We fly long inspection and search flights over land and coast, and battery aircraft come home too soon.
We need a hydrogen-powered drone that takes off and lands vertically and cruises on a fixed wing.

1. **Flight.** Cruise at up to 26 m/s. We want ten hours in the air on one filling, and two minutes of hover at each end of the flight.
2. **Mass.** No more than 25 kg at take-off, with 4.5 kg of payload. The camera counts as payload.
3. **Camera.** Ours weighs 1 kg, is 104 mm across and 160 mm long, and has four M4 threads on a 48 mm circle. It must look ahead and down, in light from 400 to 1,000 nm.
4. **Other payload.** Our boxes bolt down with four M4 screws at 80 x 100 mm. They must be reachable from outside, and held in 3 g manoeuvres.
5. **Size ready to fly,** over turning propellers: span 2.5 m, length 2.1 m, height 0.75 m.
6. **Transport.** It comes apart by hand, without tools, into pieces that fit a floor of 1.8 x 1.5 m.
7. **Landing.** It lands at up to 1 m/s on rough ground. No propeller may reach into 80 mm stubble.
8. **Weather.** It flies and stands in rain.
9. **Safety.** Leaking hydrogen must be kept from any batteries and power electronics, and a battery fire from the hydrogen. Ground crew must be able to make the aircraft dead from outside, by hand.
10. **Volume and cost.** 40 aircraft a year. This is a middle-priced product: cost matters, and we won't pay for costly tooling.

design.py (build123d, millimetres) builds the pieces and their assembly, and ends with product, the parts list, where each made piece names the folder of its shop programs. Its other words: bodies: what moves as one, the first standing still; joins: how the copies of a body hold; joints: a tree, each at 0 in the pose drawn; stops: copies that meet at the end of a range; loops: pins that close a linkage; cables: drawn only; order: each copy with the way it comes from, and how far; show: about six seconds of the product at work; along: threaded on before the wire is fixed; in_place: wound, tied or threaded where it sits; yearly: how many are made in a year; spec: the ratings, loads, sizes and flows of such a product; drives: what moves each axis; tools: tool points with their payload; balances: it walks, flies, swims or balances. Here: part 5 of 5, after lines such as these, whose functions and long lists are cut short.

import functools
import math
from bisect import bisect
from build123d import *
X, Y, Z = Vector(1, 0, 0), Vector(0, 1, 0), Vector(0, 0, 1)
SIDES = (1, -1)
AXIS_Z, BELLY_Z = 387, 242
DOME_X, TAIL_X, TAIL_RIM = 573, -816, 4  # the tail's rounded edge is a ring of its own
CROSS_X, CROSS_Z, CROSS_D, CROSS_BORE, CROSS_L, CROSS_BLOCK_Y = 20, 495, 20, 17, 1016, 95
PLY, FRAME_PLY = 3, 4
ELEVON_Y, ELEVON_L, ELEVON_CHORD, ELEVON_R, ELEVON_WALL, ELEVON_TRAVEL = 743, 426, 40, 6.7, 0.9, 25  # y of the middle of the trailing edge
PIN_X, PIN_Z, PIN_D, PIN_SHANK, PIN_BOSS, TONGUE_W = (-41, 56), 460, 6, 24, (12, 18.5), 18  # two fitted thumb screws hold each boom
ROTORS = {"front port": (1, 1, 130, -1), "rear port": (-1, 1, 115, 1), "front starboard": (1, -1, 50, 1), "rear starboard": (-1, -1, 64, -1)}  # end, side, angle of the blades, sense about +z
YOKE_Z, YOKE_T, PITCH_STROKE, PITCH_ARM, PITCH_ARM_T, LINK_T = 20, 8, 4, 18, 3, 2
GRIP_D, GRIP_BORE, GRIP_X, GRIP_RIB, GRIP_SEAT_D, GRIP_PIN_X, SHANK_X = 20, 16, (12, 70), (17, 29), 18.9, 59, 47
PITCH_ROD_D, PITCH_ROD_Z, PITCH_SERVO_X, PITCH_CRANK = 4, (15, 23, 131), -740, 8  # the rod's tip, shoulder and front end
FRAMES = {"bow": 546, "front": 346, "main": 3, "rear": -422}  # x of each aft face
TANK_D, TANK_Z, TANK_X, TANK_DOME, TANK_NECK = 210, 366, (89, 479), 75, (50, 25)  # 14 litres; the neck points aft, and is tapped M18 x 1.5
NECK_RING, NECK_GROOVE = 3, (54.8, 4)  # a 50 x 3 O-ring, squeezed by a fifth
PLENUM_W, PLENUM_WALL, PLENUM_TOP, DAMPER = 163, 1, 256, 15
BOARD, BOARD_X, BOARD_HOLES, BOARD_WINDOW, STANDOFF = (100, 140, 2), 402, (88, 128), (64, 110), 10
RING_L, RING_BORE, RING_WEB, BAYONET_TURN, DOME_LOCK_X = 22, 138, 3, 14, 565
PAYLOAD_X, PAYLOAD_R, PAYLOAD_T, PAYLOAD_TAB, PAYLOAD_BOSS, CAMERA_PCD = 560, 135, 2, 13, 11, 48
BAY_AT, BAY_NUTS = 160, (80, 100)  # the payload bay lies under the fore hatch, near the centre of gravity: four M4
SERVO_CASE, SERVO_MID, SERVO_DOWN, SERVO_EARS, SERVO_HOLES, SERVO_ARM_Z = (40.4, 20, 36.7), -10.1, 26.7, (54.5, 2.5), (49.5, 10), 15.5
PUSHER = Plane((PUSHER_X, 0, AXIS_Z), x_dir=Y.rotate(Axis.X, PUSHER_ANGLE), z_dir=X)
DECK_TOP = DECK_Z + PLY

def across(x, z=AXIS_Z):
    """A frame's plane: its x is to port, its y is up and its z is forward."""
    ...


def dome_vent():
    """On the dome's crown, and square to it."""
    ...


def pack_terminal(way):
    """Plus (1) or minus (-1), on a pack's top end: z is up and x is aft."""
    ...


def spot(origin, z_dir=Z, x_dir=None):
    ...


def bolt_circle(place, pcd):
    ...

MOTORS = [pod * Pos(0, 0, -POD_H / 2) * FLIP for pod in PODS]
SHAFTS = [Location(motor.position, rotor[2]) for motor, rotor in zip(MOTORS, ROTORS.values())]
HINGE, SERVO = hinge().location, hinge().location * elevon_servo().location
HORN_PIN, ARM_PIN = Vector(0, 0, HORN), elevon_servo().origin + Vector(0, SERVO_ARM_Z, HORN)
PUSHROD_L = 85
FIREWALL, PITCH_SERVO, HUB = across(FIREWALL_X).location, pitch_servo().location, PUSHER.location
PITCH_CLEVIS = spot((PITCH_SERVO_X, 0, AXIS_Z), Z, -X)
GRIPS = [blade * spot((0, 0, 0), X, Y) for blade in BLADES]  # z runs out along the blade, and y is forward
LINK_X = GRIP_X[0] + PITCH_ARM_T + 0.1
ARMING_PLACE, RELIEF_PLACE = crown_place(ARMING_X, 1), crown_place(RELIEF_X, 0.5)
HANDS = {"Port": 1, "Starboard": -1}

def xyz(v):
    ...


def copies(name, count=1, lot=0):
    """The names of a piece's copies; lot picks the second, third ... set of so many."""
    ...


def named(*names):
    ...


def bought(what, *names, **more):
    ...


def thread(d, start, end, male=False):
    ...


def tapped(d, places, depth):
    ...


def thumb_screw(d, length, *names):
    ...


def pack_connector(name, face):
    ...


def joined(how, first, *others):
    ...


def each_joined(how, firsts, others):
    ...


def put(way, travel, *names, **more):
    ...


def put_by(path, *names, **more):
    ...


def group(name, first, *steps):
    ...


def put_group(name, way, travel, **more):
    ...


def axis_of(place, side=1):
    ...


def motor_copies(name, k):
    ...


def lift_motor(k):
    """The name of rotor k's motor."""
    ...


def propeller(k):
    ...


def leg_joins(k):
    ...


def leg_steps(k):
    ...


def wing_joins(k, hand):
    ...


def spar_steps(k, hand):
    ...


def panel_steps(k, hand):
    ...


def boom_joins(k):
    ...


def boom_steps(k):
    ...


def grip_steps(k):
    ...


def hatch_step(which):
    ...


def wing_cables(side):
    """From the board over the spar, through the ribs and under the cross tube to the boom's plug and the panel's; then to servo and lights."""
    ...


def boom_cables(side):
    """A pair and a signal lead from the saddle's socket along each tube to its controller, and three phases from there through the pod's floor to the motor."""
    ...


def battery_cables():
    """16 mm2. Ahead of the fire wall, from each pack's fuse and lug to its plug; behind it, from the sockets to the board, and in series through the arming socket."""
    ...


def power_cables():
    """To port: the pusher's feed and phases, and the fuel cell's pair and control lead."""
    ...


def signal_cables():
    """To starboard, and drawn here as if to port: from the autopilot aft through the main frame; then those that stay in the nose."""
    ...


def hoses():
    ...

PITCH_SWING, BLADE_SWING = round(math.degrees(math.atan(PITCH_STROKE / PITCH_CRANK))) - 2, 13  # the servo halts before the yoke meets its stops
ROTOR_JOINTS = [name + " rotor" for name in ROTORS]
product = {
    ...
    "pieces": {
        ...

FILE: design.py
        **bought("bulkhead outlet with blow-off cap, for a 6 mm steel-braided relief line", "Relief port", finish="aluminium", grams=8),
        **bought("air-cooled PEM fuel cell 1200 W with two fans", "Fuel cell", finish="dark grey plastic", grams=1450),
        **bought("hybrid fuel cell controller 1200 W for a 14S bus, 57.4 V, with ideal diode, fan, CAN, a 50 W resistor on a normally closed relay to discharge the cell, and a charge limit by battery current sensor and two thermistors", "Cell controller", finish="aluminium", grams=465),
        **bought("lithium polymer pack 7S 25.9 V 5 Ah 60 C with M5 terminals, protection board and thermistor", "Battery", finish="blue plastic", grams=880,
                 threads=[thread(5, *(pack_terminal(way) * Vertex(0, 0, z) for z in (0, -10))) for way in SIDES]),
        **bought("bolt-on battery terminal fuse 200 A 80 V, slow, M5, in an insulated holder", "Main fuse", finish="black plastic", grams=25),
        **bought("insulated ring lug M5 for 16 mm2", "Pack lug", finish="blue plastic", grams=8),
        **pack_connector("Pack plug", PAYLOAD_X), **pack_connector("Pack socket", FRAMES["bow"]),
        **bought("Hall current sensor 5 V with a 13 mm eye, two ranges: 30 A and 350 A", "Current sensor", finish="black plastic", grams=22),
        **bought("burst vent for a 25 mm hole, with a waterproof membrane that opens at 20 mbar", "Dome vent", finish="black plastic", grams=3),
        **bought(f"ORING {TANK_NECK[0]}x{NECK_RING}", "Neck seal"),
        **bought("oval rubber grommet for a 35 x 22 hole, 3 mm panel", "Rib grommet", finish="black rubber", material="rubber", grams=1, flexible=True),
        **bought("hook-and-loop battery strap 20 mm", "Battery strap", finish="black fabric", material="fabric", grams=8, flexible=True),
        **bought("EPDM foam tape 20 x 3", "Cradle liner", finish="black foam", material="foam", grams=5),
        **bought("EPDM foam tape 3 x 1.5", "Fore hatch seal", "Aft hatch seal", finish="black foam", material="foam", grams=1),
        **bought("tee nut M4 for 3 mm plywood", "Tee nut", finish="zinc steel", material="steel DC01", threads=[thread(4, (0, 0, -1), (0, 0, PLY))]),
        **bought("rubber buffer mount 15 x 15 M4, stud 10 mm and tapped hole", "Damper", finish="black rubber", material="rubber", grams=6,
                 threads=[thread(4, (0, 0, 0), (0, 0, -10), True), thread(4, (0, 0, DAMPER), (0, 0, DAMPER - 6))]),
        **bought("flight controller board in its case, 5 V 3 W, with three inertial units, compass and barometer", "Autopilot", finish="orange plastic", grams=75),
        **bought("data and video radio 12 V 8 W with built-in aerials", "Radio", finish="aluminium", grams=60),
        **bought("hydrogen leak sensor 5 V", "Leak sensor", finish="black plastic", grams=12),
        **bought("satellite receiver with compass 5 V", "Satellite receiver", finish="black plastic", grams=35),
        **bought("air data sensor 5 V with one pitot inlet and two flush static ports", "Air data sensor", finish="black plastic", grams=12),
        **bought("pitot tube on a 5 mm mast", "Pitot", finish="aluminium", grams=3),
        **bought("gimballed day and low-light camera, 400 to 1000 nm, with 30 x zoom, 24 V 15 W", "Camera", finish="black plastic", grams=1000, threads=tapped(4, bolt_circle(Location(), CAMERA_PCD), 10)),
        **bought("anti-spark panel socket with two 8 mm contacts, two pilot contacts and an M4 lock, 80 V 300 A peak", "Arming socket", finish="red plastic", grams=22, threads=[thread(4, (0, 0, -7), (0, 0, -15))]),
        **bought("anti-spark shorting plug with bridged pilot contacts, 80 V 300 A peak", "Arming plug", finish="red plastic", grams=18),
        **bought("keyed blind-mate connector with floating contacts, four power and four signal, 80 V 90 A a contact", "Boom socket", "Boom plug", finish="yellow plastic", grams=20),
        **bought("blind-mate socket, 6 ways, 5 A", "Panel socket", finish="green plastic", grams=3),
        **bought("blind-mate plug, 6 ways, 5 A", "Panel plug", finish="green plastic", grams=3),
        **bought("navigation LED module 24 V 1 W", "Tip light", finish="white plastic", grams=3),
        **bought("strobe LED 3 mm with resistor, 24 V", "Strobe", finish="clear", material="acrylic"),
        **bought("BEARING 688", "Grip bearing inner ring", "Grip bearing outer ring"),
        **bought("BEARING 623", "Rod bearing inner ring", "Rod bearing outer ring"),
        **bought("thrust ball bearing F8-16M, 8 x 16 x 5", "Thrust bearing cage", "Thrust bearing washer", finish="steel", grams=2),
        **bought("shim ring 8 x 10 x 1", "Hub shim", finish="steel", material="spring steel"),
        **bought("shim ring 13 x 16 x 0.5", "Grip shim", finish="steel", material="spring steel"),
        **bought("large washer 4.3 x 12 x 1", "Spindle washer", finish="steel", material="stainless steel 304"),
        **bought("shoulder screw 3 x 2.2, M2.5", "Link screw", finish="steel", material="stainless steel 303", threads=[thread(2.5, (0, 0, -LINK_T - 0.2), (0, 0, -LINK_T - 3.2), True)]),
        **bought("brass board spacer M3 x 10, tapped through", "Standoff", finish="brass", material="brass C360", threads=[thread(3, (0, 0, 0), (0, 0, STANDOFF))]),
        **thumb_screw(4, 10, "Payload screw", "Fork screw"), **thumb_screw(4, 12, "Hatch screw"), **thumb_screw(4, 20, "Dome screw"), **thumb_screw(4, 25, "Arming screw"), **thumb_screw(4, 30, "Panel screw"),
        **bought(f"knurled shoulder screw {PIN_D} h7 x {PIN_SHANK}, M5, head 12 x 5, with nylon locking patch", "Boom screw", finish="blackened steel", material="stainless steel 303",
                 threads=[thread(5, (0, 0, -PIN_SHANK), (0, 0, -PIN_SHANK - 7.5), True)]),
        **bought("ISO4762 M3x10", "Hub screw"),
        **bought("ISO4762 M3x20", "Propeller screw"),
        **bought("ISO4762 M4x8", "Lift motor screw", "Pusher motor screw", "Spindle screw", "Fuel cell screw"),
        **bought("ISO4762 M4x10", "Firewall screw", "Bracket screw"),
        **bought("ISO4762 M5x10", "Terminal screw"),
        **bought("ISO4762 M5x20", "Leg bolt"),
        **bought("ISO7380 M3x6", "Board screw", "Connector screw"),
        **bought("ISO7380 M3x8", "Controller screw", "Standoff screw"),
        **bought("ISO7380 M3x10", "Lid screw"),
        **bought("ISO7380 M3x12", "Plate screw"),
        **bought("ISO7380 M4x6", "Cell controller screw"),
        **bought("ISO7380 M4x8", "Spinner screw", "Camera screw", "Front keel screw"),
        **bought("ISO7380 M4x10", "Rear keel screw"),
        **bought("TAPPING 2.9x9.5", "Servo screw"), **bought("TAPPING 2.9x13", "Cover screw"),
        **bought(f"ROD M3x{PUSHROD_L}", "Pushrod"),
        **bought("ISO4032 M3", "Rod nut", "Clevis nut"), **bought("ISO10511 M3", "Plate nut"), **bought("ISO7040 M5", "Leg nut"), **bought("CLINCH M4", "Clinch nut"),
        **bought("INSERT M4x6", "Hatch insert", "Dome insert", "Payload insert", "Panel insert", "Bracket insert", "Damper insert", "Fork insert"), **bought("INSERT M5x7", "Boom insert"),
        **bought("ISO2338 2x6", "Clevis pin", "Arm dowel"), **bought("ISO2338 3x6", "Pod dowel", "Boom dowel"), **bought("ISO2338 6x20", "Panel dowel"),
        **bought("slotted spring pin ISO 8752 5 x 20, heavy duty, 17.54 kN", "Blade pin", finish="oiled spring steel", material="spring steel", grams=1.82),
    },
    "bodies": {
        "airframe": ["Lower skin-1"],
        **{name: named(motor_copies(*lift_motor(k))[-1], propeller(k), f"Propeller washer-{k + 1}", copies("Propeller screw", 4, k)) for k, name in enumerate(ROTOR_JOINTS)},
        "pusher": named("Pusher motor bell", "Backplate", "Pitch hub", "Spindle", "Hub shim", "Spinner", "Spinner screw", copies("Hub screw", 4), copies("Grip bearing inner ring", 4),
                        *(copies(name, 2) for name in ("Thrust bearing washer", "Spindle washer", "Spindle screw"))),
        "pitch servo arm": named("Pitch servo arm"),
        "pitch rod": named("Pitch rod", "Rod bearing inner ring", "Rod nut", "Clevis-5", "Clevis pin-5", "Clevis nut-5"),
        "yoke": named("Pitch yoke", "Rod bearing outer ring", "Link screw-2", "Link screw-4"),
        **{f"blade {k + 1}": named(*(copies(name, 1, k) for name in ("Grip", "Grip shim", "Thrust bearing cage", "Pitch arm", "Arm dowel", "Pusher blade", "Blade pin")), copies("Grip bearing outer ring", 2, k), f"Link screw-{2 * k + 1}") for k in (0, 1)},
        **{f"link {k + 1}": copies("Pitch link", 1, k) for k in (0, 1)},
        **{f"{hand.lower()} servo arm": copies("Elevon servo arm", 1, k) for k, hand in enumerate(HANDS)},
        **{f"{hand.lower()} pushrod": named(f"Pushrod-{k + 1}", *(copies(name, 2, k) for name in ("Clevis", "Clevis pin", "Clevis nut"))) for k, hand in enumerate(HANDS)},
        **{f"{hand.lower()} elevon": copies("Elevon", 1, k) for k, hand in enumerate(HANDS)},
    },
    # Glue is epoxy, but foam tape under the avionics, the seals' own adhesive, silicate cement under the fire blanket, and retaining compound on bearings and pitch arms
    # Every screw and plain nut in the drives and on the rubber mounts has medium thread locker
    "joins": [
        *joined("glue", "Lower skin", "Upper skin", "Bow frame", "Front frame", "Main frame", "Rear frame", "Keel", "Plenum", "Nose ring", "Tail ring", "Tail rim", "Air data sensor"),
        *joined("glue", "Upper skin", "Main frame", "Rear frame", "Nose ring", "Tail ring", "Tail rim", "Fore hatch rim", "Aft hatch rim", "Arming socket", "Relief port"),
        *joined("glue", "Main frame", "Fore deck", "Neck mount", "Port harness seal", "Starboard harness seal", copies("Deck rail", 2), copies("Fuselage rib", 2), copies("Leak sensor", 2)), *joined("glue", "Front frame", "Fore deck", "Power deck", "Cradle", "Keel", "Spar block"),
        *joined("glue", "Bow frame", "Power deck", "Keel"), *joined("glue", "Power deck", "Autopilot", "Radio", "Current sensor"), *joined("glue", "Fore deck", "Spar block", copies("Deck rail", 2)),
        *joined("glue", "Aft deck", "Rear frame", copies("Satellite receiver", 2)), *joined("glue", "Cradle", "Cradle liner"), *joined("glue", "Keel", "Nose socket"), *joined("glue", "Plenum", "Air seal"),
        *joined("glue", "Spar block", "Spar joiner"), *joined("glue", "Payload plate", "Fire blanket", copies("Battery stop", 4)), *joined("glue", "Rear frame", copies("Plate screw", 2)), *joined("glue", "Dome", "Dome ring", "Dome vent"),
        *joined("glue", "Nose ring", "Pitot"), *each_joined("glue", ["Fore hatch rim", "Aft hatch rim"], ["Fore hatch seal", "Aft hatch seal"]),
        *joined("press", "Tail ring", copies("Clinch nut", 4)), *joined("press", "Nose ring", "Dome insert", copies("Payload insert", 3)), *joined("press", "Plenum", copies("Damper insert", 4)),
        *joined("press", "Pitch bracket", copies("Bracket insert", 2)), *each_joined("press", ["Fore hatch rim", "Aft hatch rim"], copies("Hatch insert", 2)), *joined("press", "Neck mount", "Fork insert"),
        *joined("press", "Fore deck", copies("Tee nut", 4)), *joined("press", "Power deck", copies("Tee nut", 2, 2)), *(join for k in (0, 1) for join in joined("tie", f"Battery-{k + 1}", copies("Battery strap", 2, k))),
        *(join for k, hand in enumerate(HANDS) for join in wing_joins(k, hand) + boom_joins(k)), *(join for k in range(3) for join in leg_joins(k)),
        *joined("press", "Spindle", "Pitch hub"), *joined("press", "Clevis-5", "Clevis pin-5"),
        *(join for k in (0, 1) for join in joined("press", f"Grip-{k + 1}", f"Arm dowel-{k + 1}", f"Blade pin-{k + 1}")),
        *joined("glue", "Pitch yoke", "Rod bearing outer ring"),
        *(join for k in (0, 1) for join in joined("glue", f"Grip-{k + 1}", f"Pitch arm-{k + 1}", copies("Grip bearing outer ring", 2, k))),
    ],
    "joints": [
        *({"name": name, "type": "hinge", "on": "airframe", "moves": name, "at": xyz(shaft.position), "axis": xyz(Z * rotor[3])} for name, shaft, rotor in zip(ROTOR_JOINTS, SHAFTS, ROTORS.values())),
        {"name": "pusher", "type": "hinge", "on": "airframe", "moves": "pusher", "at": xyz(PUSHER.origin), "axis": xyz(-X)},
        {"name": "blade pitch", "type": "hinge", "on": "airframe", "moves": "pitch servo arm", **axis_of(PITCH_SERVO * Pos(0, 0, SERVO_ARM_Z)), "range": [-PITCH_SWING, PITCH_SWING]},
        {"name": "pitch rod", "type": "slide", "on": "airframe", "moves": "pitch rod", **axis_of(HUB * Pos(0, 0, YOKE_Z)), "range": [-PITCH_STROKE, PITCH_STROKE]},
        {"name": "yoke", "type": "slide", "on": "pusher", "moves": "yoke", **axis_of(HUB * Pos(0, 0, YOKE_Z)), "range": [-PITCH_STROKE, PITCH_STROKE]},
        *({"name": f"blade {k + 1}", "type": "hinge", "on": "pusher", "moves": f"blade {k + 1}", **axis_of(place * Pos(0, 0, GRIP_RIB[1])), "range": [-BLADE_SWING, BLADE_SWING]} for k, place in enumerate(GRIPS)),
        *({"name": f"link {k + 1}", "type": "hinge", "on": "yoke", "moves": f"link {k + 1}", **axis_of(place * Pos(PITCH_ARM, YOKE_Z, LINK_X + 1))} for k, place in enumerate(GRIPS)),
        *(joint for hand, side in zip(("port", "starboard"), SIDES) for joint in (
            {"name": f"{hand} elevon", "type": "hinge", "on": "airframe", "moves": f"{hand} servo arm", **axis_of(SERVO * Pos(0, 0, SERVO_ARM_Z), side), "range": [-ELEVON_TRAVEL, ELEVON_TRAVEL]},
            {"name": f"{hand} pushrod", "type": "hinge", "on": f"{hand} servo arm", "moves": f"{hand} pushrod", **axis_of(HINGE * spot(ARM_PIN, Y), side)},
            {"name": f"{hand} elevon hinge", "type": "hinge", "on": "airframe", "moves": f"{hand} elevon", **axis_of(HINGE * spot((0, 0, 0), Y), side), "range": [-ELEVON_TRAVEL, ELEVON_TRAVEL]})),
    ],
    "stops": [{"joint": "yoke", "at": -PITCH_STROKE, "between": named("Pitch yoke", "Pitch hub")}, {"joint": "yoke", "at": PITCH_STROKE, "between": named("Pitch yoke", "Backplate")}],
    "loops": [
        {"between": ["pitch servo arm", "pitch rod"], "type": "slot", "at": xyz(PITCH_CLEVIS.position), "axis": xyz(Y), "along": xyz(Z)},
        {"between": ["yoke", "pitch rod"], **axis_of(HUB * Pos(0, 0, PITCH_ROD_Z[1] - 2))},
        *({"between": [f"link {k + 1}", f"blade {k + 1}"], **axis_of(place * Pos(PITCH_ARM, 0, LINK_X + 1))} for k, place in enumerate(GRIPS)),
        *({"between": [f"{hand} pushrod", f"{hand} elevon"], **axis_of(HINGE * spot(HORN_PIN, Y), side)} for hand, side in zip(("port", "starboard"), SIDES)),
    ],
    "drives": [
        *({"joint": name, "by": motor_copies(*lift_motor(k))[1::3], **({"rated": 2.4, "peak": 3, "speed": 36600} if k % 2 else {"rated": 3.4, "peak": 4.2, "speed": 40800})} for k, name in enumerate(ROTOR_JOINTS)),
        {"joint": "pusher", "by": named("Pusher motor windings", "Pusher motor bell"), "rated": 2, "peak": 3.5, "speed": 27000},
        {"joint": "blade pitch", "by": named("Servo-3", "Pitch servo arm"), "rated": 0.7, "peak": 2, "speed": 375},
        *({"joint": f"{hand.lower()} elevon", "by": [f"Servo-{k + 1}", f"Elevon servo arm-{k + 1}"], "rated": 0.7, "peak": 2, "speed": 375} for k, hand in enumerate(HANDS)),
    ],
    # Balance: the neutral point of wing and fuselage is at x = 92. The centre of gravity is ahead of it at x = 120 as built, and at x = 125 with the full payload,
    #   which the reflex and 7 degrees of elevon trim at 26 m/s. The camera is always fitted, and counts toward the payload.
    "tools": [{"on": "Fore deck-1", "at": [BAY_AT, 0, DECK_TOP + 30], "payload_kg": 4.5}],
    "balances": True,
    #   Each pack has a 200 A fuse bolted on its own terminal, so no lead is unfused; the leads cross the fire wall and the bow frame only as contacts in insulating housings.
    #   The fuel cell's controller gives 1200 W, of which level flight takes about 1050. It reads the current sensor on the packs' plus lead and both thermistors, turns the stack down
    #   to hold the charge to 5 A (1 C) and 57.4 V, charges not at all over 45 C, and reports to the autopilot by CAN.
    #   From the board each motor has its own fuse and pair, unbroken in section to its controller, and the controller's current limit lies under the fuse:
    #   front 66 A, 70 A fuse, 6 mm2; rear 48 A, 60 A fuse, 4 mm2; pusher 44 A, 50 A fuse, 4 mm2. The charger has 30 A. The board's terminals take 360 A (battery) and 160 A (motors).
    # Six 100 V converters of 1 A, each with its own fuse. 24 V: one for each servo, and one for camera and lights. 12 V: radio, and the hydrogen valve through a MOSFET. 5 V: autopilot and sensors.
    # The motors are sensorless and brake electrically; each servo has its own position sensor; the fuel cell's controller runs its fans and purge valve.
    # Stop: the arming plug, which its screw locks in, opens the battery and, by its pilot contacts, the charger's enable and the coil of the relay that keeps the discharge resistor off the fuel cell. The valve shuts without power, or on either leak sensor's signal.
    # Hydrogen: every joint lies in the bay that the fans flush, behind the main frame and inside the closed root ribs; the neck and the harness pass the frame in rubber seals.
    #   Relief and purge are piped overboard, and each bay has a vent at its top.
    # Fire: the packs lie in the dome, which the payload plate and its blanket close off from the cylinder; the dome's vent bursts outward.
    # The pods are open below and drain; their controllers are potted.
    "cables": [*(lead for side in SIDES for lead in wing_cables(side) + boom_cables(side)), *battery_cables(), *power_cables(), *signal_cables(), *hoses()],
    # The harness is laid before the upper skins go on
    "order": [
        {"put": named("Lower skin")}, put(Z, 300, "Air data sensor"),
        group("plenum", "Plenum", put(Z, 20, copies("Damper insert", 4)), put(Z, 20, "Air seal"), put(Z, 20, copies("Damper", 4))), put_group("plenum", Z, 300),

        group("frames", "Main frame", group("neck mount", "Neck mount", put(-X, 30, "Fork insert"), put(X, 10, "Neck seal")), put_group("neck mount", -X, 30),
              put(-X, 20, "Leak sensor-1", "Port harness seal", "Starboard harness seal"), put(X, 20, "Leak sensor-2"),
              group("fore deck", "Fore deck", put(-Z, 10, copies("Tee nut", 4)), put(-Z, 30, copies("Deck rail", 2))), put_group("fore deck", X, 20), put(X, 30, copies("Tube block", 2)),
              put(Z, 50, "Spar block"), put(X, 30, "Front frame"), put(X, 40, "Cradle"), put(X, 40, "Cradle liner"),
              group("power deck", "Power deck", put(-Z, 10, copies("Tee nut", 2, 2)), put(Z, 20, copies("Standoff", 4)), put(-Z, 20, copies("Standoff screw", 4)), put(Z, 20, "Autopilot", "Radio", "Current sensor")),
              put_group("power deck", X, 60), put(X, 40, "Keel"), put(-X, 20, copies("Rear keel screw", 2)),
              group("bow frame", "Bow frame", put(-X, 20, copies("Pack socket", 2)), put(X, 20, copies("Connector screw", 4))), put_group("bow frame", X, 20), put(X, 20, copies("Front keel screw", 2)),
              put_by([(-40, 0, 0), (0, 0, 60)], "Spar joiner"), put(Y, CROSS_L, "Cross tube"), *(step for k, hand in enumerate(HANDS) for step in spar_steps(k, hand))),
        put_group("frames", Z, 320),
        put(-Z, 40, "Nose socket"),
        group("rear frame", "Rear frame", put(-X, 20, copies("Plate screw", 2)), put(X, 20, "Aft deck"), put(Z, 20, copies("Satellite receiver", 2))), put_group("rear frame", Z, 300),
        group("nose ring", "Nose ring", put(X, 30, copies("Payload insert", 3)), put(Z, 20, "Dome insert")), put_group("nose ring", Z, 320),
        group("tail ring", "Tail ring", put(X, 10, copies("Clinch nut", 4))), put_group("tail ring", Z, 150), put(Z, 150, "Tail rim"),
        put(Z, 200, *(f"{hand} {which} strip" for hand in HANDS for which in ("tail", "waist", "nose"))),
        group("upper skin", "Upper skin", put(-Z, 200, "Fore hatch rim", "Aft hatch rim"), put(Z, 30, copies("Hatch insert", 2), "Fore hatch seal", "Aft hatch seal"),
              put(-Plane(ARMING_PLACE).z_dir, 200, "Arming socket"), put(-Plane(RELIEF_PLACE).z_dir, 200, "Relief port")),
        put_group("upper skin", Z, 250), put(Z, 40, "Pitot"),
        put(-Z, 80, *(f"{hand} lower inner skin" for hand in HANDS)), put(Z, 80, *(f"{hand} inner strip" for hand in HANDS)),
        put(Z, 80, *(f"{hand} upper inner skin" for hand in HANDS)),
        *leg_steps(2),
        put_by([X * -90, Z * 100], "Cell controller"), put(Z, 120, copies("Cell controller screw", 2)), put(Z, 120, "Distribution board"), put(Z, 120, copies("Board screw", 4)),
        group("pusher controller", "Controller plate", put(-X, 20, "Motor controller-5"), put(X, 40, copies("Controller screw", 2, 4))),
        {"put": ["@pusher controller"], "path": [xyz(move) for move in (X * 20, Z * 20, X * 100, Z * 260)]}, put_by([X * 20, Z * 20, X * 100, Z * 260], copies("Plate nut", 2)),
        put(Z, 320, "Fuel cell"), put(Z, 320, copies("Fuel cell screw", 4)),
        # The pitch rod is locked in its clevis on the bench, before the tail is closed
        group("firewall", "Firewall", put(-X, 30, motor_copies("Pusher motor", 0)), put(X, 20, copies("Pusher motor screw", 4)),
              group("bracket", "Pitch bracket", put(-X, 20, copies("Bracket insert", 2)), put(Y, 50, "Servo-3", "Pitch servo arm"), put(Y, 30, copies("Servo screw", 4, 2))),
              put_group("bracket", X, 20), put(-X, 80, copies("Bracket screw", 2)),
              put(Z, 20, "Clevis-5"), put(Y, 15, "Clevis pin-5"), put(-X, 10, "Clevis nut-5"), put(-X, 130, "Pitch rod")),
        put_group("firewall", -X, 120), put(-X, 80, copies("Firewall screw", 4)), put(-X, 40, "Backplate"),
        group("yoke", "Pitch yoke", put(X, 15, "Rod bearing inner ring", "Rod bearing outer ring")), put_group("yoke", -X, 30), put(-X, 15, "Rod nut"),
        group("hub", "Pitch hub", put(PUSHER.x_dir, 80, "Spindle"), put(-PUSHER.x_dir, 40, "Hub shim")),
        put_group("hub", -X, 60), put(-X, 60, copies("Hub screw", 4)), *grip_steps(0), *grip_steps(1), put(-X, 90, "Spinner"), put(-X, 20, "Spinner screw"),
        *(step for k, hand in enumerate(HANDS) for step in boom_steps(k) + panel_steps(k, hand)),
        *(step for k in range(4) for step in (put(-Z, 30, propeller(k)), put(-Z, 10, f"Propeller washer-{k + 1}"), put(-Z, 30, copies("Propeller screw", 4, k)))),
        group("cylinder", "Hydrogen cylinder", put(-X, 30, "Regulator")), put_group("cylinder", X, 720),
        put_by([Z * 55, X * -60, Z * 200], "Neck fork"), put_by([X * -60, Z * 200], "Fork screw"),
        hatch_step("fore"), hatch_step("aft"), put(Z, 20, copies("Hatch screw", 2)),
        group("payload", "Payload plate", put(X, 20, "Camera", copies("Battery stop", 4)), put(-X, 20, copies("Camera screw", 4), copies("Pack plug", 2)), put(X, 20, copies("Connector screw", 4, 1)),
              *(put_by([X * 6, Y * side * 60], name) for name, side in zip(copies("Battery", 2), SIDES)), {"put": copies("Battery strap", 4), "in_place": "tied"}, put(-X, 20, "Fire blanket"),
              put(Z, 20, copies("Main fuse", 2), copies("Pack lug", 2)), put(Z, 30, copies("Terminal screw", 4))),
        put_group("payload", X, 170), put(X, 90, copies("Payload screw", 3)),
        group("dome", "Dome", put(-X, 30, "Dome ring"), put(Plane(across(DOME_X).location * dome_vent().location).z_dir, 15, "Dome vent")), put_group("dome", X, 170, turn={"at": [DOME_X, 0, AXIS_Z], "axis": xyz(X), "angle": BAYONET_TURN}), put(Z, 30, "Dome screw"),
        put(Plane(ARMING_PLACE).z_dir, 30, "Arming plug"), put(Plane(ARMING_PLACE).z_dir, 40, "Arming screw"),
    ],
    "show": [
        {"move": dict.fromkeys(ROTOR_JOINTS, 1080), "seconds": 1.5, "steady": True},
        {"move": {**dict.fromkeys(ROTOR_JOINTS, 2160), "pusher": 1080, "blade pitch": -20}, "seconds": 1.5, "steady": True},
        {"move": {"pusher": 1800, "blade pitch": 24, "port elevon": 22, "starboard elevon": 22}, "seconds": 1, "steady": True},
        {"move": {"pusher": 2520, "port elevon": -22, "starboard elevon": -22}, "seconds": 1, "steady": True},
        {"move": {"pusher": 3240, "blade pitch": 0, "port elevon": 15, "starboard elevon": -15}, "seconds": 1, "steady": True},
    ],
    "spec": {
        "grams": 20500,
        "volts": 52,
        "loads": [  # a rotor's peak thrust, the pusher's, and the payload at 3 g
            {"on": "Pod-1", "newtons": 130, "way": xyz(Z), "at": xyz(MOTORS[0].position)},
            {"on": "Firewall-1", "newtons": 60, "way": xyz(X), "at": xyz(FIREWALL.position)},
            {"on": "Fore deck-1", "newtons": 132, "way": xyz(-Z), "at": [BAY_AT, 0, DECK_TOP]},
            {"on": "Payload plate-1", "newtons": 132, "way": xyz(-Z), "at": [PAYLOAD_X + 40, 0, AXIS_Z]},
        ],
    },
}
